**Background**
Holiday flyers and teenagers want a small camera drone that goes in a jacket pocket or school bag and looks like a toy worth owning. We want a foldable camera quadcopter styled as a two-colour sports car, with working headlights. It will be sold with or without obstacle sensing, so the shop must be able to add that function.

**Goals**
- 100,000 a year.
- Fly for 15 minutes in still air, from a 3.7 V supply at a mean of 24 W. It carries nothing but its own cameras.
- Full-throttle thrust at 3.7 V of at least 1.5 times the flying weight.
- View adjustable in flight from level to straight down (90°).
- Hold its place over a lit floor indoors, without satellite signals.
- With the sensing option, notice a light-coloured wall 0.4 m away in front, behind and on both sides.
- Open and close by hand, and stay firmly open in flight.

**Constraints**
- Folded, it fits a case pocket 160 x 120 x 80 mm.
- Under 250 g ready to fly, the registration limit in many markets.
- Survives a level drop of 0.5 m on a hard floor without lasting damage.
- The battery is changed without tools and charges from a standard USB-C cable.
- Dry use, 0 to 40 °C.
- Factory cost of 20 US dollars at most, battery included.

The maker is a toy and small-electronics plant with its own press shop, moulding hall, printing, board line and assembly. Regional suppliers cover machining, casting, springs, rubber, sheet metal, fasteners, motors and cells.

# The design

### What 15 minutes asks of the rotors and the cell

24 W for a quarter of an hour is 6.0 Wh, or 1.62 Ah at 3.7 V. A 1.5 Ah cell would stop at 14 minutes, so I take 1.8 Ah: 6.66 Wh, or 16.6 minutes to empty.

I expect 170 g in flight but size the hover for 0.47 N a rotor, which lifts 192 g. For a given thrust, hover power goes with one over rotor diameter. Rotors of 76 mm would need 24 x 108/76 = 34 W and give 12 minutes. I choose 108 mm.

### Folding 108 mm rotors into a 120 mm pocket

| Choice | Options | Decision |
|---|---|---|
| Arms | Fixed, or swinging beside the body | Open, the rear motors stand 155 mm apart, 176 mm over their pods. Fixed arms miss the 120 mm pocket. |
| Rotors | One-piece, or two hinged blades | Folded, neighbouring motors are 22 mm apart. One-piece rotors reach 54 mm and would run into each other. Hinged blades. |
| Camera | Multi-axis gimbal, or one tilt servo | Only tilt is asked for. One 1.7 g servo serves the cost limit. |
| Obstacle sensing | Four receivers, or one under a conical mirror | One receiver, with four emitters flashed in turn. It costs less and sees less. |
| Arm lock | Separate spring and ball, or a springy cover | The arm needs a cover anyway, so it becomes the spring and saves loose pieces. |

Each arm swings 115° about a vertical pivot. Open, the front motors are 145 mm apart and the motor diagonal is 210 mm. The front discs are 37 mm apart. Their tips pass close to the corners of the bonnet, with about 5 mm of estimated clearance.

### Thrust from one cell

Each rotor sits directly on a bought 1503 outrunner of 4,500 rpm/V. The hover estimate is 8,350 rpm and 4 mN m. With 0.38 ohm in each motor circuit, full throttle at 3.7 V settles at about 3.5 A and 4,500 x (3.7 – 3.5 x 0.38) = 10,700 rpm. Thrust grows with speed squared: (10,700/8,350)² = 1.64 times hover.

Torque there is 4 x 1.64 = 6.6 mN m, over the motor's lasting 6 but under its peak of 12. Full throttle is for bursts. A thermistor over the motor bridges lets the processor cut back at 80 °C.

At 12,000 rpm a blade of about 0.8 g pulls outward with some 34 N. A nylon hub ties the two blade screws together, and their shoulders seat on the bell's steel.

### A hinge that holds and lets wires through

The chassis carries a 6 mm journal at each corner, and the arm's knuckle drops onto it. The upper frame closes the ear from above with one screw, so no hinge pins are needed.

A wedge under the arm cover drops into one of two V-grooves in the chassis. Lifting it 1.2 mm takes about 17 N; at 6.1 mm from the pivot that is 0.10 N m before friction, nearer 0.2 N m with it. The motor's peak torque is only 12 mN m. The open groove lies 0.85 mm past the stop, so the leaf keeps pressing the arm against the stop.

The arm is an open channel, 11 mm wide and 7.2 mm high. Its walls grow from 1.4 to 2.3 mm toward the knuckle, as a landing's bending moment does. Three motor wires and a ribbon for the pod light run inside, make half a turn round the hub and pass through the hollow ear. Opening the arm unwinds that turn.

### A nose camera that clears deck and floor

The head turns on two fixed drums, with its servo inside. Even if the whole 8 g camera group hung 13 mm off the axis, it would need 0.008 x 9.81 x 13 = 1.0 mN m; the servo gives 5 lasting. The head's round back has a radius of 12.2 mm, under a deck 12.5 mm above the axis. The bezel's lower edge passes about 3 mm over the floor.

A second, downward camera in the belly gives optical flow for holding place.

### Pack and supply

The pack slides out at the drone's tail. It stands 10.5 mm out of its bay for the fingers, and a moulded latch holds it. It contains its own USB-C charger. Hover draws 24/3.7 = 6.5 A. Full throttle on a full cell draws about 17 A, through contacts rated at 20 A.

### Materials and processes at 100,000 a year

At this volume moulds pay, and features that would need extra pieces go into the mouldings.

| Pieces | Material | Process | What it asks of the shape |
|---|---|---|---|
| Chassis, upper frame, shell, spoiler and posts, button | ABS | injection moulding | even walls, draft; one front slide for the shell's grille windows |
| Camera housing and drums, sensing module, pack | ABS | injection moulding | slides in the drums and module cover |
| Arms | PC-ABS | injection moulding | channel open upward |
| Arm covers | acetal | injection moulding | tapered leaf |
| Lenses, light rings, receiver turret | PC | injection moulding | lenses enter from inside |
| Hubs, blades | PA6-GF30 | injection moulding | blunt 0.7 mm blade edges that fill |
| Blade screws | 23MnB4 steel | cold heading, thread rolling, hardening, nickel plating | shoulder and socket head |
| Grilles | aluminium 5052-H32 | stamping | 0.5 mm webs in 0.3 mm strip |
| Cell pads | foam | die cutting | flat outline |
| Board dampers | silicone | pressing | split along the axis |
| Boards | FR4 | etching, reflow | flat undersides in the pods |

Motors, servo, cameras, infrared emitters and receiver, video board, cell, connectors and the other screws are bought.

### Assembly and service

1. Build each arm with its light, ring, motor, wires and cover.
2. Build the camera head. Its leads slip sideways into a slit drum and through a keyhole in the deck with their plugs on, so the camera is replaced as one unit.
3. Fit the camera, belly parts and arms to the chassis. Lay the wires behind their fences, then close the upper frame.
4. Set the flight controller on its dampers and solder the wires from above.
5. Screw the finished shell on from below, then fit the hubs, and the blades by hand of rotation.
6. Slide in the pack and plug in the roof module.

A broken blade costs one screw. A broken arm means removing the shell, unsoldering the wires of all four arms and the battery plug, and lifting off the flight controller and the frame.

### Check against the brief

| Target | Verdict |
|---|---|
| Pocket 160 x 120 x 80 mm | Met: 141 x 107 x 72 mm over camera, pack, blades and turret |
| Under 250 g | Met: 170 g expected; adding up the pieces gives nearer 190 g |
| 15 min at 3.7 V, 24 W | To be tested: 16.6 min to empty leaves a tenth in reserve, so a cold or aged cell may fall short; if it does, the cell must grow |
| Thrust 1.5 times weight | To be tested: 1.64 estimated |
| View 0 to 90° | Not shown yet: 0.3 mm under the deck, about half that with the trunnions' play taken up, and 3 mm over the floor. Moulding tolerances can use up the gap at the deck; they must be added up, and the head's back made smaller if need be |
| Hold place indoors | To be tested |
| Wall at 0.4 m | To be tested: about 0.5 m estimated, and 0.45 m with the weakest receiver let through. Unsorted, the least sensitive would reach only 0.3 m: the echo falls with distance squared, so receivers are bought sorted, at (0.45/0.3)² = 2.25 times that sensitivity or more, for a slightly higher price |
| Opens by hand, stays open | Met: under 5 N at the motor frees an arm; open, the leaf's 6 N x 6.1 mm = 37 mN m toward the stop exceeds the motor's 12 |
| Drop of 0.5 m | Missed: about 45 N is expected on a front leg, and the ear yields near 35 N, about 0.3 m |
| Tool-free pack, USB-C | Pack met: a thumb frees the latch with about 5 N. For USB-C the tail has a charger board and a 9.3 x 3.6 mm opening; the receptacle and the charging parts aren't in the model yet and must be chosen |
| 0 to 40 °C | To be tested: long full throttle on a hot day will be cut back |
| 100,000 a year | Moulded and stamped pieces suit it, but 400 a day over 250 days calls for cavities, cycle times and assembly time still to be worked out |
| 20 dollars | Not costed, which must be done before release; the single servo, single receiver and spring covers serve it |
| Sensing added by the shop | Met: the module snaps in by hand, its pins 3.2 mm deep in the roof socket |
| Two colours, headlights | Yellow and black, with a wired board behind the lenses; its LEDs aren't in the model yet and must be chosen |

The ear, as drawn below, is the weak spot that comes of its small size and hollow wire path. Before release it must be made strong enough to take the 0.5 m drop without lasting damage, and drops must prove it. That asks for more than 45/35 = 1.3 times its strength, since a stiffer ear also takes a harder blow. Still to be worked out is whether its walls, plate or journal yield first, and how much thicker they or how much stronger their plastic must be, with room left for the wires. The model doesn't have this yet.

The other weak spot, still open, is the bonnet clearance, which falls to about 3 mm when a blade droops through its play. How far blade and arm also bend in a hard landing has to be calculated; if they can touch the bonnet, the front pivots must move outward.

design.py (build123d, millimetres) builds the pieces and their assembly, and ends with product, the parts list, where each made piece names the folder of its shop programs. Its other words: bodies: what moves as one, the first standing still; joins: how the copies of a body hold; joints: a tree, each at 0 in the pose drawn; after: joints that move first; holds_by: the pair that keeps a setting, or hand, or load; stops: copies that meet at the end of a range; followers: pushed along until they touch; cables: drawn only; order: each copy with the way it comes from, and how far; show: about six seconds of the product at work; comes_out: pulls right out; limbs: a latch, tab or flap that bends as part of its piece; yearly: how many are made in a year; spec: the ratings, loads, sizes and flows of such a product; drives: what moves each axis; tools: tool points with their payload; balances: it walks, flies, swims or balances. Part 1 of 3:

FILE: design.py
"""Folding camera quadcopter with a sports-car shell, drawn folded. The nose points to -y, its left side is +x."""

import functools
import math

from build123d import *


# ---------------------------------------------------------------- general
WALL = 1.2
DRAFT = 1.0
GAP = 0.15  # between mouldings that meet at a seam
GLUE_GAP = 0.1
SCREW_D, SHORT_SCREW, LONG_SCREW = 1.7, 4.5, 6  # tapping screws
PILOT_D, CLEAR_D = 1.35, 2.1
WELL_D = 3.8  # counterbore for a screw head
BOSS_D, WELL_BOSS_D = 3.8, 6.0
TIP_ROOM = 0.6  # pilot hole beyond a screw's tip

# ---------------------------------------------------------------- car shell
SHELL_WALL = 1.3
RELIEF = 0.3  # depth of the panel lines
SKIN_FOOT = 26  # the skin runs down to here, and is trimmed to the rim
# y; half width at the foot; half width and height where the side ends; half width of the crown; height; drop of the crown
SKIN_ROWS = [
    (-68, 23.6, 23.0, 32.5, 18.0, 42.0, 5.2),
    (-60, 24.2, 23.5, 35.5, 18.0, 45.2, 3.6),
    (-52, 24.8, 24.0, 39.5, 18.5, 48.0, 2.0),
    (-42, 25.2, 24.2, 43.0, 18.5, 50.8, 1.4),
    (-30, 25.2, 24.0, 45.5, 18.0, 53.8, 1.4),
    (-18, 25.0, 23.6, 47.0, 17.0, 56.8, 1.2),
    (-4, 24.8, 23.4, 47.5, 16.0, 58.2, 1.2),
    (14, 24.8, 23.6, 47.5, 16.0, 58.0, 1.3),
    (30, 25.2, 24.0, 46.5, 16.5, 56.8, 1.4),
    (44, 25.0, 23.8, 45.0, 16.5, 55.0, 1.6),
    (53, 23.8, 22.6, 43.0, 15.5, 53.4, 1.8),
    (58, 22.0, 20.8, 41.0, 14.0, 51.2, 1.8),
    (61, 19.8, 18.6, 38.0, 12.0, 47.0, 1.6),
    (62.5, 17.4, 16.4, 33.0, 10.5, 40.0, 1.4),
]
NOSE = [(5.8, -66), (23, -58.4), (26, -46)]  # the left half of the nose in plan
NOSE_CORNER_R, NOSE_EDGE_R, NOSE_WALL = 6, 1.0, 2.2
NOSE_RIM_Z, SILL_RIM_Z, TAIL_RIM_Z = 32.5, 37.6, 41.4
SILL_Z = 42.8
TEETH_Y, TOOTH_PITCH, TOOTH_GAP, TOOTH_H, TEETH = -15, 6, 2.6, 1.8, 5
DOOR = [(17.2, -26), (21.5, -17), (28, -18), (28, 21), (18.6, 17, 7), (16.8, 2, 30)]
DOOR_SUNK = (1.2, 1.5, 2.2, 0.5)  # how far the door lies in at its foot, side, crown and top
DOOR_HANDLE = (19.8, 21.0, -12, -7)
DECK, DECK_SUNK = [(10.6, 6), (8.8, 57.5)], 0.9
SCREEN, SCREEN_LINE = [(15.6, -20.4), (16, -29), (0, -38.2)], 0.6
CHEVRON = [(0, -64.2), (5.3, -63.7), (12, -50), (16.9, -31), (10, -46.5), (0, -52.5)]
VENTS_AT, VENT_PITCH, VENT_SIZE, VENT_SKEW, VENTS = (20, -41), 1.7, (3.0, 0.6), -20, 5
HEADLIGHT = [(10.6, -60.4, 0.9), (20.2, -56.4, 4), (21.7, -48.2, 1.5), (17.6, -43.6, 0.9), (16.2, -45.4, 0.9), (19.4, -48.8, 0.8), (18.4, -52.6, 1), (13.8, -54.8, 1)]
STRIP_Y, STRIP_W, STRIP_BORDER = (-62.4, -40.2), 1.9, 0.7
LENS_FLANGE, LENS_FLANGE_T, LENS_PLAY = 1.0, 1.2, 0.1
GRILLE_Z, GRILLE_ARCH, CENTRE_WINDOW_X, WINDOW_START = (33.6, 39.6), 1.3, 5.0, 68
SIDE_WINDOW_X = (6.4, 18.2, 19.6)  # inner edge, outer edge at the top and at the bottom
GRILLE_T, GRILLE_HOLE, GRILLE_PITCH = 0.3, 1.1, 1.6  # hexagons, across their flats; the webs are wide enough to punch
GRILLE_HOLE_R = 0.15
GRILLE_FOOT_Z, GRILLE_CORNER, CENTRE_GRILLE, SIDE_GRILLE = 32.9, 0.5, (10.2, 8.4), (14.8, 7.0)
LIP_RIBS_X, LIP_RIB_W, LIP_RIB_H = (13, 17.5), 1.2, 0.8
BUTTON_Y, BUTTON_D, BUTTON_PROUD, BUTTON_TRAVEL = -29, 10.2, 0.2, 0.25
BUTTON_PLAY, BUTTON_FLANGE, BUTTON_GAP = 0.5, 1.0, 0.1  # under the shell; flange and tab; over the switch
BUTTON_TAB_W, BUTTON_EYE_Y, BUTTON_EYE_D, BUTTON_PEG_D = 3, -15.5, 4.4, 1.8  # the button hangs in the shell on a springy tab
SPOILER_POST, POST_W, POST_PIN_D, POST_FOOT_Z = (5.7, 52.6), 2.3, 1.4, 51.4
POST_PINS = (2.2, 1.1)  # into the shell and into the wing
SPOILER_Z, SPOILER_T, SPOILER_DROOP = 56.6, 2.2, 2.0
SPOILER = [(7.5, 49.4, 3), (22.8, 44.4, 2.6), (22.8, 53, 2.6), (8.5, 56, 6)]
SPOILER_SLOT = [(9.6, 51.2, 0.8), (20.4, 47.7, 0.8), (20.4, 51.2, 0.8), (9.6, 53.6, 0.8)]
SHELL_SCREWS = [(12.6, -41.8), (19, 53)]

# ---------------------------------------------------------------- chassis and upper frame, their insides
SEAM_Z = 32.5  # between the chassis's ears and the frame's; the chassis's parting
BELLY_Z, TUB_X, TUB_Y, CHASSIS_WALL = 16.9, 17.1, (-45.5, 59.5), 1.5
CHASSIS_X, TAIL_CORNER = 22, (18, 53)  # half width of the tail, and the y where it starts to narrow
DECK_Z, TRAY_Z, TRAY_X, NOSE_FENCE_Z = 34.3, 40, 20.6, 38.2  # the deck carries the camera and stiffens the sills
DECK_FRONT, BULKHEAD_Y = -62.9, -19.2
FOOT_AT, FOOT_TOP, FOOT_SOLE = (11.6, 49), (6, 10), (4.6, 6)
STUD_AT, STUD_D, STUD_Z = (20.6, -47.6), 4.4, 20.5
BELLY_CAMERA_Y = -30
BELLY_VENTS_Y, BELLY_VENT = (-40.4, -37.2, -8, -4, 0, 4, 8, 12), (14, 1.4)
WIRE_NOTCHES_Y, WIRE_NOTCH_X, WIRE_NOTCH_L = (-19.6, 25), 16.6, 6  # open to the tray's edge, so that the frame goes on beside the laid wires
WIRE_FENCES_Y, WIRE_FENCE_X, WIRE_FENCE_Z = [(-29, -16), (21, 34)], (15.55, 16.95), (27, 38.5)  # they keep the wires out of the battery's way
PLUG_WINDOW = (-15.2, -9.2, -57.6, -54.4)  # in the deck: the camera's and the servo's plugs pass it
RUNNER_X, RUNNER_W, GUIDES_Y, GUIDE_PLAY, GUIDE_RAMP = 8.2, 1.2, (-13, 53), 0.15, 3  # the pack rides on two runners, between four guide ribs
LEAD_SLOT = (-8, 8, -44.2, -40.6)  # in the tray, for the leads from the nose and the belly

# ---------------------------------------------------------------- arms
# pivot x, y and the underside's z; length to the motor; splay when folded
FRONT_ARM = (37, -53.5, 28.5, 41.5, 6.5)  # left and right alike, and far enough out for the rotors to clear the bonnet by 5
REAR_ARM = (37, 53.5, 30.5, 44.5, -1)
ARM_OPEN = 115
ARM_H, ARM_FLOOR, BEAM_X = 7.2, 1.4, (-4, 7)
BEAM_WALLS = [(10, 2.3), (30, 1.4)]  # distance from the pivot, and the walls' thickness there: they grow with the moment of a landing
KNUCKLE_FLOOR, KNUCKLE_WEBS, WEB_T, WEB_H = 2.0, (215, 270), 1.2, 6  # webs tie the hub to the knuckle's wall
KNUCKLE_R, KNUCKLE_PLAY, SKIRT_GAP, END_PLAY = 8.2, 0.15, 0.25, 0.1
STOP_R, STOP_BEARING = 9.6, 128  # the step that stops the open arm; bearings run from the folded arm outward
JOURNAL_D, JOURNAL_PLAY, HUB_D = 6.0, 0.2, 8.4
DETENT_Y, DETENT_W, DETENT_H, DETENT_FLANK = (5.2, 7.0), 3.1, 1.3, 45  # the wedge on the arm's cover: about 0.2 N m to leave a groove
DETENT_PAST = 0.85  # the open groove lies so far past the stop: with all play taken up the leaf stays lifted by 0.5, and presses with 6 N
DETENT_SWING, DETENT_PLAY, DETENT_GUIDE_H = 0.9, 0.1, 3.2  # the wedge swings toward the hub as it lifts; its guide in the arm
COVER_T, COVER_TAPER, COVER_FOOT_Y = 2.4, (20, 1.2), 28  # the cover is the detent's leaf spring: where it starts to thin and by how much
COVER_SCREW, COVER_SEAT, COVER_NOTCH, COVER_PLAY = (0, 22), 1.1, 0.6, 0.25  # the notch keeps the gate's stub off the channel's wall
POD_R, POD_H = 10.5, 7.8
LEG_TOP, LEG_FOOT = (0.2, 9.5, 4.3), (2.4, 9.0, 3.3)  # x from, x to, half length
EAR_W, EAR_BEARING, EAR_REACH, EAR_RISE = 8.6, 308, 42, 7.5
EAR_TOP, EAR_PLATE, EAR_PLATE_R, EAR_EDGE_R = 12.3, 2.4, 7.9, 1.0
EAR_UNDER, EAR_SEAT = ARM_H + SKIRT_GAP, 8.6  # the ear's skirt and its screw's head, over the arm's underside

# ---------------------------------------------------------------- rotors
MOTOR_Z = 4.5  # mounting face, over the arm's underside
MOTOR_SCREW_R, MOTOR_SCREW_D, MOTOR_SCREW_L, MOTOR_SCREW_SEAT = 6, 1.6, 4, 2.3  # M1.6 on a 12 mm circle
MOTOR_BASE_D, MOTOR_BASE_H, MOTOR_TUBE_D = 15.4, 2.0, 5.4
MOTOR_LEADS_AT = (4.4, -3.6)
RING_T, RING_R = 1.1, (9.1, 10.2)  # the light ring's wall; its cup and its rim
BELL_D, BELL_CAP_D, BELL_SPOKES, FLUX_WALL = 20, 18.6, 6, 0.8
BELL_Z = (4.8, 7.7, 9.2, 9.8)  # skirt, shoulder, top and pads, over the mounting face
STATOR_D, STATOR_H, STATOR_Z, STATOR_TEETH, MAGNETS, AIR_GAP = 15, 3, 4.5, 9, 12, 0.3  # 1503 motor
SHAFT_D, BEARING_D, BEARING_H, BEARINGS_Z = 1.5, 4, 1.2, (1.0, 6.4)  # 681X bearings
BLADE_PIVOT_R = 4.5
CARRIER_H, ROOT_D, ROOT_H = 3.3, 6.2, 3.3
BELL_COLLAR_D, BELL_COLLAR_H, THREAD_RUN_OUT = 3.6, 0.6, 0.55  # the bell's two tapped collars, counterbored for the thread's run-out
BLADE_EYE_H, BLADE_PLAY = 1.7, 0.2
BLADE_SCREW = dict(head=3.4, head_h=1.3, shoulder=2.4, shoulder_h=CARRIER_H - BELL_COLLAR_H + BLADE_EYE_H + BLADE_PLAY, thread=1.6, length=2.2, pitch=0.35, key=1.5, socket=0.9)
BLADE_EDGE = 0.7  # blunt edges, so that they fill
BLADE_SWING = {"inner": 215, "outer": 207}  # a blade swings on until it meets its twin or the hub
# distance from the pivot; leading and trailing edge; height of the leading edge over the root's underside; pitch; thickness
BLADE_ROWS = [
    (1.2, 2.3, -2.3, 1.5, 6, 1.6),
    (4.5, 3.4, -4.2, 2.1, 16, 1.4),
    (10, 5.2, -6.4, 3.0, 21, 1.2),
    (17.5, 6.3, -7.6, 3.7, 19.5, 1.1),
    (27, 6.0, -7.5, 4.3, 17.5, 1.05),
    (36, 5.2, -6.7, 4.7, 15.5, 1.0),
    (43.5, 4.0, -5.2, 5.0, 13.5, 1.0),
    (48, 3.2, -4.1, 5.1, 12.5, 0.95),
    (49.5, 2.0, -2.8, 4.9, 12, 0.95),
]
# how the folded blades lie, the inner and the outer: turned from the line of the arm, anticlockwise
BLADE_LIE = {"front left": (5, 8), "front right": (5, 6), "rear left": (3, 2), "rear right": (2, 2)}

# ---------------------------------------------------------------- nose camera
TILT_Y, TILT_Z, TILT_RANGE = -58.3, 20, 90
HEAD_FRONT, HEAD_BACK_R, HEAD_FLARE, HEAD_FLOOR = 13, 12.2, 1.0, 8.8
BEZEL = [(9.0, -10.6, 3), (11.2, 10.6, 2.4)]  # left half, seen from the front
NAME_POCKET = [(8.7, 0.2, 1), (10.6, 9.8, 1.8)]
LENS_POCKET = [(8.2, -9.8, 2.4), (8.9, -0.8, 1)]
LENS_DROP, LENS_D, CAMERA_W, CAMERA_H = 5.3, 5.8, 8, 3.2
CAMERA_PLAY, CAMERA_POCKET_H = 0.05, 1.5  # a square pocket keeps the horizon level
HEAD_SCREWS, HEAD_SPIGOT = [(6.9, 6.9), (-6.9, -6.9)], 0.6
COLLAR_D, TRUNNION_D, TRUNNION_X, TRUNNION_PLAY = 9.6, 6, 10.4, 0.25
DRUM_D, DRUM_X, DRUM_CAP_D, DRUM_CAP_H = 13.8, (14.4, 21.6), 11.3, 2.2
DISH_D, DISH_R = 2.8, 6.45
STRUT, STRUT_W = [(0.8, 4), (5, 2.5), (8.6, 6), (8.6, 12.5), (0.8, 12.5)], 4.2
STRUT_SCREW_Y, STRUT_DUCT_Y, DUCT_D, DUCT_FOOT = 6.5, 2.9, 2.2, 3
LEAD_BORE, LEAD_SLIT = 3.8, 1.3  # the leads go sideways into the lead drum, with their plugs on
SERVO_X, SERVO_Y, SERVO_T, SPLINE_D, SPLINE_X = (-5.5, 8.4), (-3, 10.3), 6.2, 3.8, (9.9, 13)  # 1.7 g servo

# ---------------------------------------------------------------- roof module
MODULE_Y, MODULE_Z, MODULE_W, MODULE_R = -5.8, 59.6, 25.6, 5.5
MODULE_EAVES, MODULE_H, MODULE_TOP_W, MODULE_TOP_R = 6.7, 10, 16, 3
EMITTER_LEGS, EMITTER_BEND, EMITTER_FOOT = 2, 0.6, 1.3  # the legs turn down behind the body, and their feet sideways
RECEIVER, RECEIVER_LENS_D = (7.5, 5, 4), 4.4  # length, width and height over its lens
LIGHT_WELL = (7.9, 5.4)  # it stands on the board round the receiver, and shuts the emitters' light out
EMITTER_Z, EMITTER_R, END_WINDOW_D, SIDE_WINDOW_D = 3.9, 6.2, 4.6, 3.2
MARK_Y, MARK_D = -10.4, (1.0, 1.9)  # the ring on the front slope
HOOD_Y, HOOD_W, HOOD_OUT, HOOD_Z = 3.7, 2.9, 2.8, (1.8, 6.2)
TURRET_D, TURRET_H, TURRET_CONE_D, MOAT_D, MOAT_H = 4.2, 2.6, 1.8, 7.0, 0.8
TURRET_FOOT_D = 5.2
TURRET_STEM_D = 3.0
MODULE_SCREWS = [(7.6, -7.6), (-7.6, 7.6)]
SPIGOT_HALVES, SPIGOT_Y, SPIGOT_H = (4.4, 2.8), (2.6, 3.8), 2.7  # two walls of unlike length, so that the module goes in one way only
HOOK_X, HOOK_T, HOOK_W, HOOK_BARB, HOOK_LEAD = 5.45, 1.15, 2.4, 0.65, 1.9  # two hooks; with the plug's grip the module pulls off with about 5 N
HOOK_TIP, COLLAR_LEAD, SPIGOT_LEAD = 0.5, 0.6, 0.25  # pointed hooks and a chamfered collar: what enters the well finds its seat
HEADER_PITCH, HEADER_PINS, HEADER_PIN, HEADER_W, SOCKET_H = 2, 4, 0.5, 2, 4.3  # 2 mm pin header and socket
HEADER_TAIL = 2.1

# ---------------------------------------------------------------- battery
PACK_X, PACK_Y, PACK_SPLIT, PACK_PLAY = 15, (-19, 70), 29, 0.25
PACK_Z = (BELLY_Z + CHASSIS_WALL + PACK_PLAY, TRAY_Z - PACK_PLAY)
CELL, CELL_AT = (26, 56, 12), (21.5, 21.8)  # its middle's y, its underside's z
CELL_ENDS = (CELL_AT[0] - CELL[1] / 2, CELL_AT[0] + CELL[1] / 2)
CELL_RAILS_X, CELL_RIBS_X, CELL_RIB_W = (3, 8.5), (3, 8.5), 1.0  # under the cell, and over its two upper pads
CELL_PAD, CELL_PAD_R, PAD_FITTED, UPPER_PADS_OFF = (22, 10, 2), 1, 1.5, 16  # self-adhesive foam at both ends of the cell and on top, squeezed by a quarter
CELL_LEADS_Z, LEAD_GAP_X = 32.6, 4.2  # the power leads pass between the halves of the front wall
GRIP_RIBS_Y, GRIP_RIB_W, GRIP_RIB_H, THUMB_RIB_H = (61.4, 63.8, 66.2), 1.0, 0.7, 1.8  # on the tail, which stands out of the bay
LATCH_W, LATCH_Y, BARB_Y, BARB_H, LATCH_LIFT = 11, (42, 67), (53.6, 56), 1.0, 5.5
LATCH_PLAY, LATCH_STOP_Y, LATCH_STOP_GAP = 0.35, 65, 3
LATCH_T, LATCH_ROOT = 1.8, 5  # the tongue is thicker than the wall, from so far ahead of its root: a thumb frees it with about 5 N
CONNECTOR_W, CONNECTOR_H, CONNECTOR_BLADES_X, CONNECTOR_COLLAR = 10, 5, 2.5, 1.0
CONNECTOR_BLADE, BLADE_POINT, SLOT_MOUTH = (0.6, 5.4, 3), 0.2, 0.5  # pointed blades and flared slots catch 0.7 of offset
PACK_KEY_L, PACK_KEY_H = 7, 2  # a rib in the bay stops a pack that is upside down before its poles meet
USB_OPENING, USB_AXIS = (9.3, 3.6), 1.65  # USB Type-C receptacle; its axis over the board
CHARGE_LAMP_X, CHARGE_LAMP_W = 8.6, 2  # the lamp's window, clear of a USB plug's 12.35 mm grip
PACK_PEGS = [(10.6, 62.7), (10.5, -14.5)]

# ---------------------------------------------------------------- boards
MAIN_BOARD, MAIN_BOARD_Z, MAIN_BOARD_T = (16.2, -39.2, 35), 44.4, 1.0  # half width, front and back edge
MAIN_HOLES, DAMPER_D, DAMPER_WAIST, DAMPER_BORE, DAMPER_FLANGE = [(12.4, -35.4), (12.4, 31.2)], 5.2, 3.8, 2.4, 1.0
DAMPER_SQUEEZE, DAMPER_SCREW_L = 0.15, 3.4  # of each flange; the thread under the screw's shoulder
PAD_X, PADS_Y, PAD_PITCH = 14.6, (-13, 10), 4.4  # where the motors' wires are soldered: the middle pad in front and behind
LIGHT_PADS_OFF, LIGHT_PAD_PITCH, POD_PADS_Y = 9.2, 1.2, -1.3
BATTERY_PADS_Y, FRONT_PLUGS_X, LAMP_PLUG_Y, AERIAL_PAD = -23.1, 4.4, -29.8, (-7.2, 31.6)
LAMP_PADS, CHARGER_PADS, THERMISTOR_PAD = (1.2, -50.6), (7.2, 57.8), (-9.4, 57.8)
SMALL_BOARD_T = 0.8
LAMP_BOARD, LAMP_BOARD_Z, LAMP_HOLE = (15, -57.4, -48.4), 37, (7.5, -52.6)
POD_BOARD = (16, 5.4)
MODULE_BOARD_W, MODULE_BOARD_R, MODULE_BOARD_Z = 22, 3.6, 1.4
CHARGER_BOARD, CHARGER_Z = (13.2, 55.2, 68.6), PACK_SPLIT - USB_AXIS - SMALL_BOARD_T
VIDEO_BOARD, VIDEO_Z, VIDEO_HOLE = (14.4, -38.2, -23.8), 23.6, (11.4, -31)
SWITCH_W, SWITCH_H, SWITCH_BODY_H, SWITCH_PLUNGER_D = 6, 4.3, 3.5, 3.5


# ================================================================ sketches and features that many pieces use
def outline(*corners):
    """A face on XY through corners (x, y) or (x, y, radius)."""
    edges, joints = [], []
    for before, corner, after in zip(corners[-1:] + corners[:-1], corners, corners[1:] + corners[:1]):
        p = Vector(*corner[:2])
        if len(corner) < 3 or not corner[2]:
            joints.append((p, p))
            continue
        a, b = (Vector(*before[:2]) - p).normalized(), (Vector(*after[:2]) - p).normalized()
        half = math.radians(a.get_angle(b)) / 2
        run = corner[2] / math.tan(half)
        middle = p + (a + b).normalized() * corner[2] * (1 / math.sin(half) - 1)
        joints.append((p + a * run, p + b * run))
        edges.append(Edge.make_three_point_arc(p + a * run, middle, p + b * run))
    edges += [Edge.make_line(u[1], v[0]) for u, v in zip(joints, joints[1:] + joints[:1])]
    return upward(Face(Wire(edges)))


def upward(face):
    """The face with its outline running anticlockwise, so that it is drawn toward +z."""
    return face if face.normal_at().Z > 0 else Face(Wire([e.reversed(reconstruct=True) for e in reversed(face.outer_wire().order_edges())]))


def symmetric(half):
    """The corners of an outline from those of its +x half."""
    return [*half, *[(-c[0], *c[1:]) for c in reversed(half) if c[0]]]


def rectangle(x0, x1, y0, y1, r=0):
    return outline((x0, y0, r), (x1, y0, r), (x1, y1, r), (x0, y1, r))


def grown(face, by):
    return upward(Face(face.outer_wire().offset_2d(by, kind=Kind.ARC if by > 0 else Kind.INTERSECTION))) if by else face


def prism(face, z0, z1, draft=0.0):
    """The face, lying at z0, drawn to z1; it narrows on the way by the draft."""
    way = Vector(0, 0, abs(z1 - z0))
    solid = Solid.extrude_taper(face, way, draft) if draft else Solid.extrude(face, way)
    return (solid if z1 > z0 else solid.mirror(Plane.XY)).translate((0, 0, z0))


def block(x0, x1, y0, y1, z0, z1, draft=0.0, r=0):
    return prism(rectangle(x0, x1, y0, y1, r), z0, z1, draft)


def peg(x, y, d, z0, z1, draft=0.0):
    """A round boss or hole that is d across at z0 and narrows toward z1."""
    at = Plane((x, y, z0), x_dir=(1, 0, 0), z_dir=(0, 0, math.copysign(1, z1 - z0)))
    height = abs(z1 - z0)
    return Solid.make_cone(d / 2, d / 2 - height * slope(draft), height, at) if draft else Solid.make_cylinder(d / 2, height, at)


def turned(*profile):
    """A body of revolution about Z from its (radius, z) profile."""
    return Solid.revolve(Face(Wire.make_polygon([(r, 0, z) for r, z in profile])), 360, Axis.Z)


def both_sides(*shapes):
    return [s for shape in shapes for s in (shape, shape.mirror(Plane.YZ))]


def slope(degrees):
    return math.tan(math.radians(degrees))


def polar(r, bearing):
    """A point at a bearing from +y toward +x."""
    return r * math.sin(math.radians(bearing)), r * math.cos(math.radians(bearing))


def solids_of(found):
    return Part(Compound([s for part in (found if isinstance(found, list) else [found]) for s in part.solids()]).wrapped)


def common(a, b):
    return solids_of(a.intersect(b))


def less(a, *tools):
    return solids_of(a.cut(*tools))


def joined(a, *others):
    return solids_of(a.fuse(*others))


def pair(*places):
    """Each place, and its mirror image on the right side."""
    return [(side * x, y) for x, y in places for side in (1, -1)]


def pilot(x, y, z, depth):
    """The hole for a tapping screw that enters at z and goes so far up, or down if negative."""
    return peg(x, y, PILOT_D, z, z + depth + math.copysign(TIP_ROOM, depth))


def mirrored(part):
    with BuildPart() as other_hand:
        add(part.mirror(Plane.YZ))
    return other_hand.part


def smooth(rows, count, pace):
    """Rows at even steps on curves that pass through the given ones without overshoot; pace: the columns that measure a step."""
    steps = [math.hypot(*(b[i] - a[i] for i in pace)) for a, b in zip(rows, rows[1:])]
    rates = [[(v - u) / h for u, v in zip(a, b)] for a, b, h in zip(rows, rows[1:], steps)]
    tangents = [rates[0], *([2 * p * q / (p + q) if p * q > 0 else 0 for p, q in zip(a, b)] for a, b in zip(rates, rates[1:])), rates[-1]]
    out = []
    for i in range(count):
        s, k = i * sum(steps) / (count - 1), 0
        while k < len(steps) - 1 and s > steps[k]:
            s, k = s - steps[k], k + 1
        t, h = s / steps[k], steps[k]
        out.append([(1 + 2 * t) * (1 - t) ** 2 * a + t * (1 - t) ** 2 * h * p + t * t * (3 - 2 * t) * b + t * t * (t - 1) * h * q
                    for a, b, p, q in zip(rows[k], rows[k + 1], tangents[k], tangents[k + 1])])
    return out


FRONT_VIEW = Plane((0, 0, 0), x_dir=(1, 0, 0), z_dir=(0, -1, 0))  # sketch (x, z), drawn toward -y
SIDE_VIEW = Plane((0, 0, 0), x_dir=(0, 1, 0), z_dir=(1, 0, 0))  # sketch (y, z), drawn toward +x
TOP = 80  # clear above everything


# ================================================================ the car shell
@functools.cache
def skin(inset=0.0, sunk=(0, 0, 0, 0)):
    """The car body as a solid, inset all round; sunk draws its foot, side, crown and top in further."""
    rows, sections = smooth(SKIN_ROWS, 26, (0, 5)), []
    for k, (y, foot, side, side_z, crown, top, drop) in enumerate(rows):
        before, after = rows[max(k - 1, 0)], rows[min(k + 1, len(rows) - 1)]
        climb = math.atan2(after[5] - before[5], after[0] - before[0])
        y, top = y + inset * math.sin(climb), top - inset * math.cos(climb) - sunk[3]
        foot, side, crown = foot - inset - sunk[0], side - inset - sunk[1], crown - 0.2 * inset - sunk[2]
        side_z -= sunk[3] + 0.1 * inset
        lean, fall = (foot - side) / (side_z - SKIN_FOOT), 2 * drop / crown
        run = (side - crown - lean * (top - drop - side_z)) / (1 - lean * fall)
        a, b, c, d = (crown, y, top - drop), (crown + run, y, top - drop - fall * run), (side, y, side_z), (foot, y, SKIN_FOOT - inset)
        m = lambda p: (-p[0], p[1], p[2])
        sections.append(Wire([Edge.make_bezier(m(a), (0, y, top + drop), a), Edge.make_bezier(a, b, c), Edge.make_line(c, d),
                              Edge.make_line(d, m(d)), Edge.make_line(m(d), m(c)), Edge.make_bezier(m(c), m(b), m(a))]))
    return Solid.make_loft(sections)


def lowered(by, inset=0.0):
    return skin(inset).translate((0, 0, -by))


def nose_plan(inset=0.0):
    """The three faces of the nose, at the height of its rim."""
    return grown(outline(*symmetric([NOSE[0], (*NOSE[1], NOSE_CORNER_R), NOSE[2], (30, -40), (30, 70)])), -inset)


def nose(inset=0.0):
    """All that lies behind the nose's faces."""
    return prism(nose_plan(inset - (NOSE_RIM_Z - 20) * slope(DRAFT)), 20, 62, DRAFT)


@functools.cache
def car_body(inset=0.0):
    """The body with its nose, doors and rear deck; inset, it is the room in the shell."""
    with BuildPart() as body:
        add(skin(inset))
        add(nose(inset * NOSE_WALL / SHELL_WALL), mode=Mode.INTERSECT)
        if not inset:
            fillet([e for e in body.edges() if e.bounding_box().max.Y < NOSE[2][1] and e.bounding_box().min.Z > NOSE_RIM_Z + 1], NOSE_EDGE_R)
        door = less(prism(grown(outline(*DOOR), inset), 62, SILL_Z - inset, DRAFT), skin(inset, DOOR_SUNK))
        add(both_sides(door), mode=Mode.SUBTRACT)
        add(less(prism(grown(outline(*symmetric(DECK)), inset), 62, 44, DRAFT), lowered(DECK_SUNK, inset)), mode=Mode.SUBTRACT)
    return body.part


def screen_plan():
    (x0, y0), (x1, y1), (_, y2) = SCREEN
    with BuildSketch() as plan:
        with BuildLine():
            FilletPolyline((x1, y1), (x0, y0), (-x0, y0), (-x1, y1), radius=1.5)
            ThreePointArc((x1, y1), (0, y2), (-x1, y1))
        make_face()
    return upward(plan.face())


def chevron_plan():
    point, corner, flank, tip, inner, notch = CHEVRON
    with BuildSketch() as plan:
        with BuildLine():
            Line(point, corner)
            ThreePointArc(corner, flank, tip)
            Spline(tip, inner, notch, tangents=[(-0.35, -1), (-1, 0)])
            mirror(about=Plane.YZ)
        make_face()
    return plan.face()


def strip_plan():
    return rectangle(-STRIP_W / 2, STRIP_W / 2, *STRIP_Y, r=STRIP_W / 2 - 0.1)


def panel_lines():
    """Windscreen seam, bonnet chevron and wing vents, all sunk alike. The light strip has a rim across the chevron, and lies in a channel behind it."""
    screen, border = screen_plan(), prism(grown(strip_plan(), STRIP_BORDER), 37, 63)
    chevron = joined(less(prism(chevron_plan(), 38, 62), border), common(border, block(-5, 5, CHEVRON[-1][1] + 0.6, 0, 38, 62)))
    seam = less(prism(grown(screen, SCREEN_LINE / 2), 46, 62), prism(grown(screen, -SCREEN_LINE / 2), 45, 63))
    (x, y), (long, wide) = VENTS_AT, VENT_SIZE
    vents = [block(-long / 2, long / 2, -wide / 2, wide / 2, 42, 62).rotate(Axis.Z, VENT_SKEW).translate((x, y + k * VENT_PITCH, 0)) for k in range(VENTS)]
    return less(Compound([*seam.solids(), *chevron.solids(), *both_sides(*vents)]), lowered(RELIEF))


def lens_window(plan, play=0.0):
    return prism(grown(plan, 0.1 - play), 38, 54, 0.5)


def grille_windows():
    """The three windows of the nose, as the front slide forms them."""
    (low, high), (inner, top, foot) = GRILLE_Z, SIDE_WINDOW_X
    arch = (CENTRE_WINDOW_X ** 2 + GRILLE_ARCH ** 2) / (2 * GRILLE_ARCH)
    centre = outline(*symmetric([(CENTRE_WINDOW_X, low), (CENTRE_WINDOW_X, high), (0, high + CENTRE_WINDOW_X ** 2 / (arch - GRILLE_ARCH), arch - 1)]))
    side = outline((inner, low, 0.3), (foot, low, 0.3), (top, high - 0.5, 0.8), (inner, high, 0.3))
    return [FRONT_VIEW * prism(centre, WINDOW_START, 62, DRAFT), *both_sides(FRONT_VIEW * prism(side, WINDOW_START, 56.4, DRAFT))]


def under_rim():
    """All that lies under the shell's rim: low at the nose, toothed along the sills, high over the battery, and notched for the ears."""
    teeth = [p for k in range(TEETH) for y in [TEETH_Y + k * TOOTH_PITCH]
             for p in ((y, SILL_RIM_Z), (y + 0.4, SILL_RIM_Z + TOOTH_H), (y + TOOTH_GAP - 0.4, SILL_RIM_Z + TOOTH_H), (y + TOOTH_GAP, SILL_RIM_Z))]
    side = outline((-100, 5), (-100, NOSE_RIM_Z), (-45, NOSE_RIM_Z), (-44, SILL_RIM_Z), *teeth, (40, SILL_RIM_Z), (41, TAIL_RIM_Z), (100, TAIL_RIM_Z), (100, 5))
    ears = [common(on_left(arm, ear_cap(arm, -GAP)), block(TRAY_X - WALL - GAP, 60, -80, 80, 0, TOP)) for arm in (FRONT_ARM, REAR_ARM)]
    return [SIDE_VIEW * prism(side, -60, 60), *both_sides(*ears)]


def nose_y(x, inset=0.0):
    """Where the slanted face of the nose lies at x."""
    return NOSE[0][1] + (x - NOSE[0][0]) * slope(NOSE_SLANT) + inset / math.cos(math.radians(NOSE_SLANT))


NOSE_SLANT = math.degrees(math.atan2(NOSE[1][1] - NOSE[0][1], NOSE[1][0] - NOSE[0][0]))
TRAY_TOP = TRAY_Z + WALL
SOCKET_TOP = MODULE_Z - SPIGOT_H - 0.2


def roof_block(size, z0, z1, draft=0.0, r=1.0):
    return block(-size[0] / 2, size[0] / 2, MODULE_Y - size[1] / 2, MODULE_Y + size[1] / 2, z0, z1, draft, r)


def spigot_plan(side, inner, play=0.0):
    """One wall of the roof module's spigot: -1 the front one, 1 the rear one."""
    half = SPIGOT_HALVES[side > 0] + play
    return rectangle(-half, half, *sorted((side * inner, side * (SPIGOT_Y[1] + play))), r=0.3)


def roof_well(play):
    """The plans of the well for the module's two hooks and the two walls of its spigot."""
    x, y = HOOK_X + HOOK_T + HOOK_BARB + play, HOOK_W / 2 + 0.15 + play
    return [plan.translate((0, MODULE_Y, 0)) for plan in (rectangle(-x, x, -y, y, 0.3), spigot_plan(-1, 0, play), spigot_plan(1, 0, play))]


def roof_seats():
    """The well for the roof module with the chamfers of its socket's collar, and the seats of the spoiler's posts."""
    seat, collar, half = POST_W / 2 + GLUE_GAP, HEADER_PINS * HEADER_PITCH / 2 + GLUE_GAP + WALL, HOOK_W / 2 + 2 * GAP
    lead_in = outline((collar - COLLAR_LEAD, SOCKET_TOP), (collar + 0.1, SOCKET_TOP - COLLAR_LEAD - 0.1), (collar + 0.1, SOCKET_TOP))
    return [*[prism(plan, SOCKET_TOP, 62) for plan in roof_well(GAP)], *both_sides(FRONT_VIEW * prism(lead_in, -MODULE_Y - half, -MODULE_Y + half)), *[block(x - seat, x + seat, y - seat, y + seat, POST_FOOT_Z, 60) for x, y in pair(SPOILER_POST)]]


def lip_rib(x):
    """It runs on from the lip across the floor of a side window, and rises toward the mesh."""
    front, back, floor = nose_y(x, 0.3), nose_y(x, NOSE_WALL - 0.4), GRILLE_Z[0]
    side = outline((front, floor - 0.3), (back, floor - 0.3), (back, floor + LIP_RIB_H), (front, floor + 0.05))
    return SIDE_VIEW * prism(side, x - LIP_RIB_W / 2 + 0.1, x + LIP_RIB_W / 2 - 0.1)


@functools.cache
def make_car_shell():
    socket = (HEADER_PINS * HEADER_PITCH + 2 * GLUE_GAP, HEADER_W + 2 * GLUE_GAP)
    with BuildPart() as shell:
        add(car_body())
        add(car_body(SHELL_WALL), mode=Mode.SUBTRACT)
        add(panel_lines(), mode=Mode.SUBTRACT)
        add(both_sides(common(block(*DOOR_HANDLE, 46, 60, r=0.5), less(skin(0, DOOR_SUNK).translate((0, 0, 0.5)), skin(0.5, DOOR_SUNK)))))
        # screw bosses and the spoiler's sockets
        bosses = [peg(x, y, BOSS_D, TRAY_TOP, 60, -DRAFT) for x, y in pair(*SHELL_SCREWS)] + [peg(x, y, 4.6, POST_FOOT_Z - POST_PINS[0], 60, -DRAFT) for x, y in pair(SPOILER_POST)]
        add(common(Compound(bosses), lowered(DECK_SUNK + 0.4)))
        add(under_rim(), mode=Mode.SUBTRACT)
        add([pilot(x, y, TRAY_TOP, LONG_SCREW - (2 * WALL if y > 0 else 0)) for x, y in pair(*SHELL_SCREWS)], mode=Mode.SUBTRACT)
        add([peg(x, y, POST_PIN_D + GAP, 45, 60) for x, y in pair(SPOILER_POST)], mode=Mode.SUBTRACT)
        # the well for the roof module and its socket
        add([*[prism(plan, MODULE_Z, SOCKET_TOP - WALL) for plan in roof_well(GAP + WALL)], roof_block([v + 2 * WALL for v in socket], SOCKET_TOP, SOCKET_TOP - SOCKET_H, DRAFT, 0.5)])
        hook_ways = less(prism(roof_well(GAP)[0], SOCKET_TOP, SOCKET_TOP - WALL), roof_block([v + 2 * WALL for v in socket], SOCKET_TOP, SOCKET_TOP - SOCKET_H, DRAFT, 0.5))
        add([*roof_seats(), hook_ways, roof_block(socket, SOCKET_TOP, 48, -0.6, r=0)], mode=Mode.SUBTRACT)
        # lights, button and grilles
        add([*both_sides(lens_window(outline(*HEADLIGHT))), lens_window(strip_plan()), peg(0, BUTTON_Y, BUTTON_D + 0.4, 48, 60)], mode=Mode.SUBTRACT)
        for x in LIP_RIBS_X:
            add(both_sides(block(x - LIP_RIB_W / 2, x + LIP_RIB_W / 2, nose_y(x) - 0.8, nose_y(x) + 1, NOSE_RIM_Z, GRILLE_Z[0] - 0.1, r=0.5)))
        add(grille_windows(), mode=Mode.SUBTRACT)
        add(both_sides(*[lip_rib(x) for x in LIP_RIBS_X]))
        # the seat and the peg for the button's tab
        add(less(common(peg(0, BUTTON_EYE_Y, BUTTON_EYE_D - 0.4, 50, 60), lowered(SHELL_WALL / 2)), lowered(BUTTON_PLAY - 0.05, SHELL_WALL)))
        add(turned((0, 53.2), (BUTTON_PEG_D / 2 - 0.3, 53.2), (BUTTON_PEG_D / 2, 53.5), (BUTTON_PEG_D / 2, 56), (0, 56)).translate((0, BUTTON_EYE_Y, 0)))
    return shell.part


def lens(plan):
    with BuildPart() as piece:
        add(common(lens_window(plan, LENS_PLAY), skin()))
        flange = common(prism(grown(plan, LENS_FLANGE), 36, 54), block(-22, HEADLIGHT[1][0], -70, 0, 30, 60))
        add(common(common(flange, nose(NOSE_WALL + GRILLE_T + LENS_PLAY)), skin(SHELL_WALL + 0.02)))
        add(lowered(LENS_FLANGE_T, SHELL_WALL), mode=Mode.SUBTRACT)
    return piece.part


@functools.cache
def make_left_headlight_lens():
    return lens(outline(*HEADLIGHT))


def make_right_headlight_lens():
    return mirrored(make_left_headlight_lens())


def make_bonnet_light_lens():
    return lens(strip_plan())


def grille_holes(size):
    """Staggered rows of holes, symmetric about the panel's middle."""
    rise, rim = GRILLE_PITCH * math.sqrt(3) / 2, GRILLE_HOLE / 2 + 1.5 * GRILLE_T
    rows = int((size[1] - 2 * rim) / rise) + 1
    spots = [((k + row % 2 / 2) * GRILLE_PITCH, (row - (rows - 1) / 2) * rise) for row in range(rows) for k in range(-9, 9)]
    return [(x, y) for x, y in spots if abs(x) <= size[0] / 2 - rim]


def grille_hole():
    """The corners of one hexagon, with their radius."""
    return [(*polar(GRILLE_HOLE / math.sqrt(3), -60 * k), GRILLE_HOLE_R) for k in range(6)]


def grille(size):
    with BuildPart() as panel:
        with BuildSketch():
            RectangleRounded(*size, GRILLE_CORNER)
            with Locations(*grille_holes(size)):
                add(outline(*grille_hole()), mode=Mode.SUBTRACT)
        extrude(amount=GRILLE_T)
    return panel.part


def make_centre_grille():
    return grille(CENTRE_GRILLE)


def make_side_grille():
    return grille(SIDE_GRILLE)


def grille_place(x, y, turn, size):
    """Against the inside of the nose, leaning back with its draft."""
    return Pos(x, y, NOSE_RIM_Z) * Rot(0, 0, turn) * Rot(90 - DRAFT, 0, 0) * Pos(0, GRILLE_FOOT_Z - NOSE_RIM_Z + size[1] / 2, -GRILLE_T)


SWITCH_TOP = MAIN_BOARD_Z + MAIN_BOARD_T + SWITCH_H


def make_power_button():
    """Its tab is cemented on a peg in the shell, which holds it captive and the right way round."""
    with BuildPart() as button:
        add(common(peg(0, BUTTON_Y, BUTTON_D, 47, 60), lowered(-BUTTON_PROUD)))
        with BuildSketch(Plane.XY.offset(47)):  # flange, tab and eye
            add(rectangle(-BUTTON_TAB_W / 2, BUTTON_TAB_W / 2, BUTTON_Y, BUTTON_EYE_Y))
            with Locations((0, BUTTON_Y)):
                Circle(BUTTON_D / 2 + 1.1)
            with Locations((0, BUTTON_EYE_Y)):
                Circle(BUTTON_EYE_D / 2)
                Circle((BUTTON_PEG_D + GLUE_GAP) / 2, mode=Mode.SUBTRACT)
        add(common(extrude(amount=13, mode=Mode.PRIVATE), lowered(BUTTON_PLAY, SHELL_WALL)))
        add(lowered(BUTTON_PLAY + BUTTON_FLANGE, SHELL_WALL), mode=Mode.SUBTRACT)
        add(common(peg(0, BUTTON_Y, BUTTON_D - 2 * WALL, 47, 60), lowered(1.1)), mode=Mode.SUBTRACT)
        add(peg(0, BUTTON_Y, 2.2, SWITCH_TOP + BUTTON_GAP, SWITCH_TOP + 3.8, -DRAFT))
        with BuildSketch(Plane.XY.offset(50)):  # the power sign
            with Locations((0, BUTTON_Y)):
                Circle(2.9)
                Circle(2.3, mode=Mode.SUBTRACT)
            with Locations((0, BUTTON_Y - 2.2)):
                Rectangle(3.2, 2.4, mode=Mode.SUBTRACT)
                SlotOverall(2.8, 0.7, rotation=90)
        add(less(extrude(amount=8, mode=Mode.PRIVATE), lowered(RELIEF - BUTTON_PROUD)), mode=Mode.SUBTRACT)
    return button.part


def spoiler_slab(z0, z1, span=SPOILER[1][0] + 1):
    """A layer of the wing between two heights at its middle; it droops toward both tips."""
    bend = SPOILER[0][0] + 1
    droop = SPOILER_DROOP * (span - bend) / (SPOILER[1][0] - bend)
    return FRONT_VIEW * prism(outline(*symmetric([(bend, z0, 10), (span, z0 - droop), (span, z1 - droop), (bend, z1, 10)])), -TOP, 0)


def make_spoiler():
    with BuildPart() as wing:
        add(prism(outline(*symmetric(SPOILER)), -3, 4))
        add(both_sides(prism(outline(*SPOILER_SLOT), -3, 4)), mode=Mode.SUBTRACT)
        add(spoiler_slab(0, SPOILER_T), mode=Mode.INTERSECT)
        fillet([e for f in wing.faces() if abs(f.normal_at().Z) < 0.1 for e in f.edges() if abs(e.tangent_at().Z) < 0.9], 0.6)
        x, y = SPOILER_POST
        add(both_sides(peg(x, y, POST_PIN_D + GAP, 0, POST_PINS[1] + GAP)), mode=Mode.SUBTRACT)
        add(block(-2.2, 2.2, y + 0.6, y + 1.3, SPOILER_T - RELIEF, 3), mode=Mode.SUBTRACT)
    return wing.part


def make_spoiler_post():
    height = SPOILER_Z - POST_FOOT_Z
    with BuildPart() as post:
        with BuildSketch():
            RectangleRounded(POST_W, POST_W, 0.3)
        extrude(amount=height)
        add([peg(0, 0, POST_PIN_D, 0, -POST_PINS[0]), peg(0, 0, POST_PIN_D, height, height + POST_PINS[1])])
        chamfer(post.edges().group_by(Axis.Z)[0] + post.edges().group_by(Axis.Z)[-1], 0.2)
    return post.part


# ================================================================ chassis and upper frame
def arm_place(arm, side):
    """The folded arm: origin under its pivot, +y toward its motor. side is 1 on the left, -1 on the right."""
    x, y, z, _, splay = arm
    return Location((side * x, y, z), (0, 0, -side * splay if y < 0 else 180 + side * splay))


def hand(arm, side):
    """1 where the arm's +x is outboard; the others are its mirror image."""
    return side if arm[1] < 0 else -side


def on_left(arm, shape):
    return arm_place(arm, 1) * (shape if hand(arm, 1) > 0 else shape.mirror(Plane.YZ))


def in_ear(u, v):
    """A point u from the pivot along the ear toward the body, and v across it toward the folded arm."""
    (ux, uy), (vx, vy) = polar(u, EAR_BEARING), polar(v, EAR_BEARING + 90)
    return ux + vx, uy + vy


def ear_walls_plan(inset=0.0):
    """The part of an ear that the arm never sweeps. One wall stops the open arm, the other the folded one."""
    half, x = EAR_W - inset, BEAM_X[0] - inset
    across = polar(1, EAR_BEARING + 90)
    tip = half * slope(STOP_BEARING + ARM_OPEN - EAR_BEARING + 90) - inset / 2
    return outline((0, 0), in_ear(tip, -half), in_ear(EAR_REACH, -half), in_ear(EAR_REACH, half), (x, (half - x * across[0]) / across[1]), (x, 4))


def ear_cap(arm, inset=0.0):
    """The outside of an upper ear, from the seam up to its sloping roof."""
    half = EAR_W - inset
    plan = outline(*[(*in_ear(-half, v), half - 0.01) for v in (half, -half)], in_ear(EAR_REACH, -half), in_ear(EAR_REACH, half))
    roof = Plane((0, 0, EAR_TOP - inset), z_dir=(slope(EAR_RISE), 0, 1))
    return prism(plan, SEAM_Z - arm[2] - abs(inset), 24, DRAFT).split(roof, Keep.BOTTOM)


def outboard(x, draft=0.0):
    """All beyond x at the tray's height; its face leans out by the draft."""
    return block(x - TRAY_Z * slope(draft), 60, -80, 80, 0, TOP, draft)


def under_tray():
    """The room that the chassis takes between the ears."""
    half = CHASSIS_X + GAP + TRAY_Z * slope(0.6) - 0.1
    return joined(block(-half, half, -90, 90, 0, TRAY_Z, 0.6), *both_sides(peg(*SHELL_SCREWS[1], WELL_D + 2 * (CHASSIS_WALL + GAP), SEAM_Z - 1, TRAY_Z, 0.6)))


def knuckle_room(z0, z1):
    return peg(0, 0, 2 * (KNUCKLE_R + KNUCKLE_PLAY), z0, z1, -0.5)


def deck_plan(half, front):
    """The plan of the chassis's upper walls and of the tray."""
    return outline(*symmetric([(half, front, 2), (half, TAIL_CORNER[1], 4), (TAIL_CORNER[0] + half - CHASSIS_X + 1, TUB_Y[1], 1)]))


def rear_foot(x, inset=0.0):
    y = FOOT_AT[1]
    ends = [rectangle(x - w / 2 + inset, x + w / 2 - inset, y - l / 2 + inset, y + l / 2 - inset, 1.8 - inset).outer_wire().translate((0, 0, z))
            for (w, l), z in ((FOOT_SOLE, inset), (FOOT_TOP, BELLY_Z + 0.5 + inset))]
    return Solid.make_loft(ends, ruled=True)


def tub(inset=0.0):
    """The belly, under the seam; its inside is open toward the tail."""
    with BuildPart() as belly:
        add(block(-TUB_X + inset, TUB_X - inset, TUB_Y[0] + inset, TUB_Y[1] + 15, SEAM_Z + (8 if inset else 0), BELLY_Z + inset, DRAFT if not inset else 0.7, 2.7 - inset))
        fillet(belly.edges().group_by(Axis.Z)[0], 1.9 - inset)
        if not inset:
            add(block(-30, 30, -70, TUB_Y[1], SEAM_Z, 0, DRAFT), mode=Mode.INTERSECT)
    return belly.part


def deck_room(inset=CHASSIS_WALL):
    """The room between the chassis's upper walls."""
    top = TRAY_Z + 1
    return common(prism(grown(deck_plan(CHASSIS_X, DECK_FRONT), -inset), top, DECK_Z, 0.5), prism(nose_plan(NOSE_WALL + GRILLE_T + GAP + inset), top, DECK_Z, 0.5))


def ear_room(arm, inset=CHASSIS_WALL):
    """The hollow of a lower ear, open to the knuckle and to the belly."""
    return common(on_left(arm, prism(ear_walls_plan(inset), TRAY_Z + 1 - arm[2], inset - EAR_PLATE, 0.5)), outboard(TUB_X - 2.8))


STRUT_X = DRUM_X[0] + STRUT_W / 2

FLOOR_Z = BELLY_Z + CHASSIS_WALL
PLUG_TOP = PACK_SPLIT + CONNECTOR_H / 2


def shell_wells():
    """From the underside up to the seats of the shell's screws."""
    return [peg(x, y, WELL_D, TRAY_Z - WALL, BELLY_Z - 1 if y < 0 else SEAM_Z, -0.5) for x, y in pair(*SHELL_SCREWS)]


@functools.cache
def make_chassis():
    arms = (FRONT_ARM, REAR_ARM)
    with BuildPart() as chassis:
        add(tub())
        add(common(prism(deck_plan(CHASSIS_X, DECK_FRONT), SEAM_Z, TRAY_Z - END_PLAY, 0.5), nose(NOSE_WALL + GRILLE_T + GAP)))
        add(block(-30, 30, -70, TUB_Y[0] + 4, NOSE_FENCE_Z, TOP), mode=Mode.SUBTRACT)
        add(both_sides(*[common(on_left(arm, prism(ear_walls_plan(), SEAM_Z - arm[2], -EAR_PLATE, DRAFT)), outboard(TUB_X - 1)) for arm in arms]))
        add([rear_foot(x) for x, _ in pair(FOOT_AT)])
        add(both_sides(peg(*STUD_AT, STUD_D, SEAM_Z, STUD_Z, DRAFT)))
        add([tub(CHASSIS_WALL), deck_room(), *both_sides(*[ear_room(arm) for arm in arms])], mode=Mode.SUBTRACT)
        add([rear_foot(x, CHASSIS_WALL - 0.1) for x, _ in pair(FOOT_AT)], mode=Mode.SUBTRACT)
        add(both_sides(peg(*STUD_AT, STUD_D - 2 * CHASSIS_WALL, STUD_Z, STUD_Z + 3, 0.5)), mode=Mode.SUBTRACT)
        # under each knuckle: a plate with the journal and the detent's two grooves
        for arm in arms:
            top = ARM_H + END_PLAY
            add(both_sides(on_left(arm, knuckle_room(-END_PLAY, 14))), mode=Mode.SUBTRACT)
            journal = turned((0, -EAR_PLATE), (EAR_PLATE_R - 0.4, -EAR_PLATE), (EAR_PLATE_R, 0.4 - EAR_PLATE), (EAR_PLATE_R, -END_PLAY), (JOURNAL_D / 2, -END_PLAY),
                             (JOURNAL_D / 2 - ARM_H * slope(0.5), top - 0.4), (JOURNAL_D / 2 - 0.45, top), (0, top))
            add(both_sides(on_left(arm, journal)))
            hollows = [pilot(0, 0, top, EAR_SEAT - LONG_SCREW - top), peg(0, 0, JOURNAL_D - 2 * CHASSIS_WALL, -EAR_PLATE, 0.6, DRAFT),
                       detent_groove(), detent_groove().translate((DETENT_PAST, 0, 0)).rotate(Axis.Z, -ARM_OPEN)]
            add(both_sides(*[on_left(arm, h) for h in hollows]), mode=Mode.SUBTRACT)
        # screw wells for the shell
        add([peg(x, y, WELL_D + 2 * CHASSIS_WALL - 0.2, TRAY_Z, FLOOR_Z - 0.5 if y < 0 else SEAM_Z + 0.5, -0.5) for x, y in pair(*SHELL_SCREWS)])
        x, y = SHELL_SCREWS[0]
        add(both_sides(block(x, TUB_X - 0.9, TUB_Y[0] + 0.9, y, FLOOR_Z - 0.4, DECK_Z, r=1.2)))
        add([*shell_wells(), *[peg(x, y, CLEAR_D, SEAM_Z, TOP) for x, y in pair(*SHELL_SCREWS)]], mode=Mode.SUBTRACT)
        # bulkhead with the battery plug's notch, two ribs that back the plug's collar, the pack's key and the latch's window
        x, y, low = CONNECTOR_W / 2 + GLUE_GAP, BULKHEAD_Y - CHASSIS_WALL - 0.05, PLUG_TOP - CONNECTOR_H
        slot = CONNECTOR_COLLAR + 2 * GLUE_GAP
        add(block(-TUB_X + 0.8, TUB_X - 0.8, BULKHEAD_Y - CHASSIS_WALL - 0.1, BULKHEAD_Y + 0.1, FLOOR_Z, PLUG_TOP, 0.5))
        add(both_sides(block(x, x + CONNECTOR_COLLAR + CHASSIS_WALL + 0.1, y - slot - CHASSIS_WALL - 0.1, BULKHEAD_Y - 0.5, FLOOR_Z, PLUG_TOP, 0.5)))
        add([block(-x, x, y - 0.5, BULKHEAD_Y + 1, low, TRAY_Z, -0.5), block(-x - CONNECTOR_COLLAR, x + CONNECTOR_COLLAR, y - slot, y, low - CONNECTOR_COLLAR - GLUE_GAP, TRAY_Z)], mode=Mode.SUBTRACT)
        add(block(-CHASSIS_WALL / 2, CHASSIS_WALL / 2, BULKHEAD_Y - 0.5, PACK_Y[0] + PACK_KEY_L, FLOOR_Z, FLOOR_Z + PACK_KEY_H, DRAFT))
        add(block(-LATCH_W / 2 - 1, LATCH_W / 2 + 1, BARB_Y[1] - 12, BARB_Y[1] + LATCH_PLAY, BELLY_Z - 1, FLOOR_Z + 0.1, r=0.8), mode=Mode.SUBTRACT)
        # the pack's runners and guide ribs, each with a ramp behind, and the fences beside the wires
        top, end, x = PACK_Z[0], TUB_Y[1] - 0.5, PACK_X + GUIDE_PLAY - (PACK_SPLIT - FLOOR_Z) * slope(0.5)
        runner = outline((BULKHEAD_Y, FLOOR_Z - 0.2), (end, FLOOR_Z - 0.2), (end, FLOOR_Z), (end - GUIDE_RAMP, top), (BULKHEAD_Y, top))
        add(both_sides(SIDE_VIEW * prism(runner, RUNNER_X - RUNNER_W / 2, RUNNER_X + RUNNER_W / 2)))
        for y in GUIDES_Y:
            add(both_sides(prism(outline((x, y - 1), (x + 1, y - 1), (x + 1, y + 1 + GUIDE_RAMP), (x + 0.6, y + 1 + GUIDE_RAMP), (x, y + 1)), FLOOR_Z, PACK_SPLIT, 0.5)))
        add(both_sides(*[block(*WIRE_FENCE_X, *y, *WIRE_FENCE_Z, 0.5) for y in WIRE_FENCES_Y]))
        # the belly camera's pocket and window, vents, and posts for the video and lamp boards
        half = CAMERA_W / 2 + GLUE_GAP
        pocket = rectangle(-half, half, BELLY_CAMERA_Y - half, BELLY_CAMERA_Y + half)
        add(less(prism(grown(pocket, CHASSIS_WALL), FLOOR_Z, FLOOR_Z + 2), prism(pocket, 0, TOP)))
        add(peg(0, BELLY_CAMERA_Y, LENS_D + 0.3, BELLY_Z - 1, FLOOR_Z), mode=Mode.SUBTRACT)
        with BuildSketch(Plane.XY.offset(BELLY_Z)):
            with Locations(*[(0, y) for y in BELLY_VENTS_Y]):
                SlotOverall(*BELLY_VENT)
        extrude(amount=CHASSIS_WALL, mode=Mode.SUBTRACT)
        for places, top, foot, depth in ((pair(VIDEO_HOLE), VIDEO_Z, FLOOR_Z, SHORT_SCREW - SMALL_BOARD_T), (pair(LAMP_HOLE), LAMP_BOARD_Z, DECK_Z, LAMP_BOARD_Z - SEAM_Z)):
            add([peg(x, y, BOSS_D + 0.4, top, foot, -0.5) for x, y in places])
            add([pilot(x, y, top, -depth) for x, y in places], mode=Mode.SUBTRACT)
        # the camera drums' guide ribs, screws, and the keyhole for the leads
        for x in (DRUM_X[0] - 0.1 - CHASSIS_WALL, DRUM_X[0] + STRUT_W + 0.1):
            add(both_sides(block(x, x + CHASSIS_WALL, TILT_Y + 4, TILT_Y + 8, SEAM_Z, SEAM_Z - 1)))
        add([*both_sides(peg(STRUT_X, TILT_Y + STRUT_SCREW_Y, CLEAR_D, SEAM_Z, TRAY_Z)), block(*PLUG_WINDOW, SEAM_Z, DECK_Z, r=0.4)], mode=Mode.SUBTRACT)
        y = TILT_Y + STRUT_DUCT_Y
        add(block(-STRUT_X - DUCT_D / 2, PLUG_WINDOW[0] + 1, y - DUCT_D / 2, PLUG_WINDOW[3], SEAM_Z, TRAY_Z, r=0.9), mode=Mode.SUBTRACT)
    return chassis.part


def ear_well():
    return peg(0, 0, WELL_D, EAR_SEAT, 20, -DRAFT)


def upper_ear(arm):
    """In the arm's frame: the yellow cap over the knuckle, hollow for the wires, with the well of its screw."""
    seam, under = SEAM_Z - arm[2], EAR_UNDER
    with BuildPart() as ear:
        add(ear_cap(arm))
        fillet(ear.faces().sort_by(Axis.Z)[-1].edges(), EAR_EDGE_R)
        walls = less(prism(grown(ear_walls_plan(), 0.1), 20, seam - 1, 0.6), prism(ear_walls_plan(WALL), seam - 1, 20, 0.6), peg(0, 0, 2 * (KNUCKLE_R + KNUCKLE_PLAY + 0.08), seam - 1, 20, 0.6))
        hollow = joined(block(-60, 20, -20, 60, seam - 1, under), ear_cap(arm, WALL))
        add(less(hollow, walls), mode=Mode.SUBTRACT)
        add(common(peg(0, 0, HUB_D - 1.2, ARM_H + END_PLAY, 20, -0.5), ear_cap(arm, WALL / 2)))
        add([ear_well(), peg(0, 0, CLEAR_D, 0, 20)], mode=Mode.SUBTRACT)
    return ear.part


@functools.cache
def make_upper_frame():
    with BuildPart() as frame:
        add([prism(deck_plan(TRAY_X, TUB_Y[0]), TRAY_Z, TRAY_TOP), *both_sides(peg(*SHELL_SCREWS[1], CLEAR_D + 2 * WALL + 0.2, TRAY_Z, TRAY_TOP))])
        for arm in (FRONT_ARM, REAR_ARM):
            ear = common(on_left(arm, upper_ear(arm)), outboard(TRAY_X - WALL, DRAFT))
            root = common(on_left(arm, ear_cap(arm, EAR_EDGE_R / 2)), less(outboard(TRAY_X - WALL, DRAFT), outboard(TRAY_X, DRAFT)))
            add(both_sides(less(joined(ear, root), under_tray())))
        # posts for the main board, and the rib that keeps the battery plug down
        add([peg(x, y, DAMPER_D - 0.4, MAIN_BOARD_Z - DAMPER_FLANGE + DAMPER_SQUEEZE, TRAY_TOP) for x, y in pair(*MAIN_HOLES)])
        add(block(-CONNECTOR_W / 2 + 0.5, CONNECTOR_W / 2 - 0.5, BULKHEAD_Y - WALL - 0.1, BULKHEAD_Y, TRAY_Z, PLUG_TOP + END_PLAY, 0.5))
        with BuildSketch(Plane.XY.offset(TRAY_Z)):
            with Locations(*pair(*MAIN_HOLES)):
                Circle(PILOT_D / 2)
        extrude(amount=MAIN_BOARD_Z - TRAY_Z, mode=Mode.SUBTRACT)
        with BuildSketch(Plane.XY.offset(TRAY_Z)):
            with Locations(*pair(*SHELL_SCREWS)):
                Circle(CLEAR_D / 2)
            add(both_sides(*[rectangle(WIRE_NOTCH_X, CHASSIS_X, y - WIRE_NOTCH_L / 2, y + WIRE_NOTCH_L / 2, 1.2) for y in WIRE_NOTCHES_Y]))
            add(rectangle(*LEAD_SLOT, r=1.2))
            with Locations((0, BATTERY_PADS_Y - 1.4)):
                SlotOverall(2 * CONNECTOR_BLADES_X + 5, 5)
            with GridLocations(12, 14, 2, 3):  # air for the board over the battery
                RectangleRounded(8, 9, 2)
        extrude(amount=WALL, mode=Mode.SUBTRACT)
    return frame.part
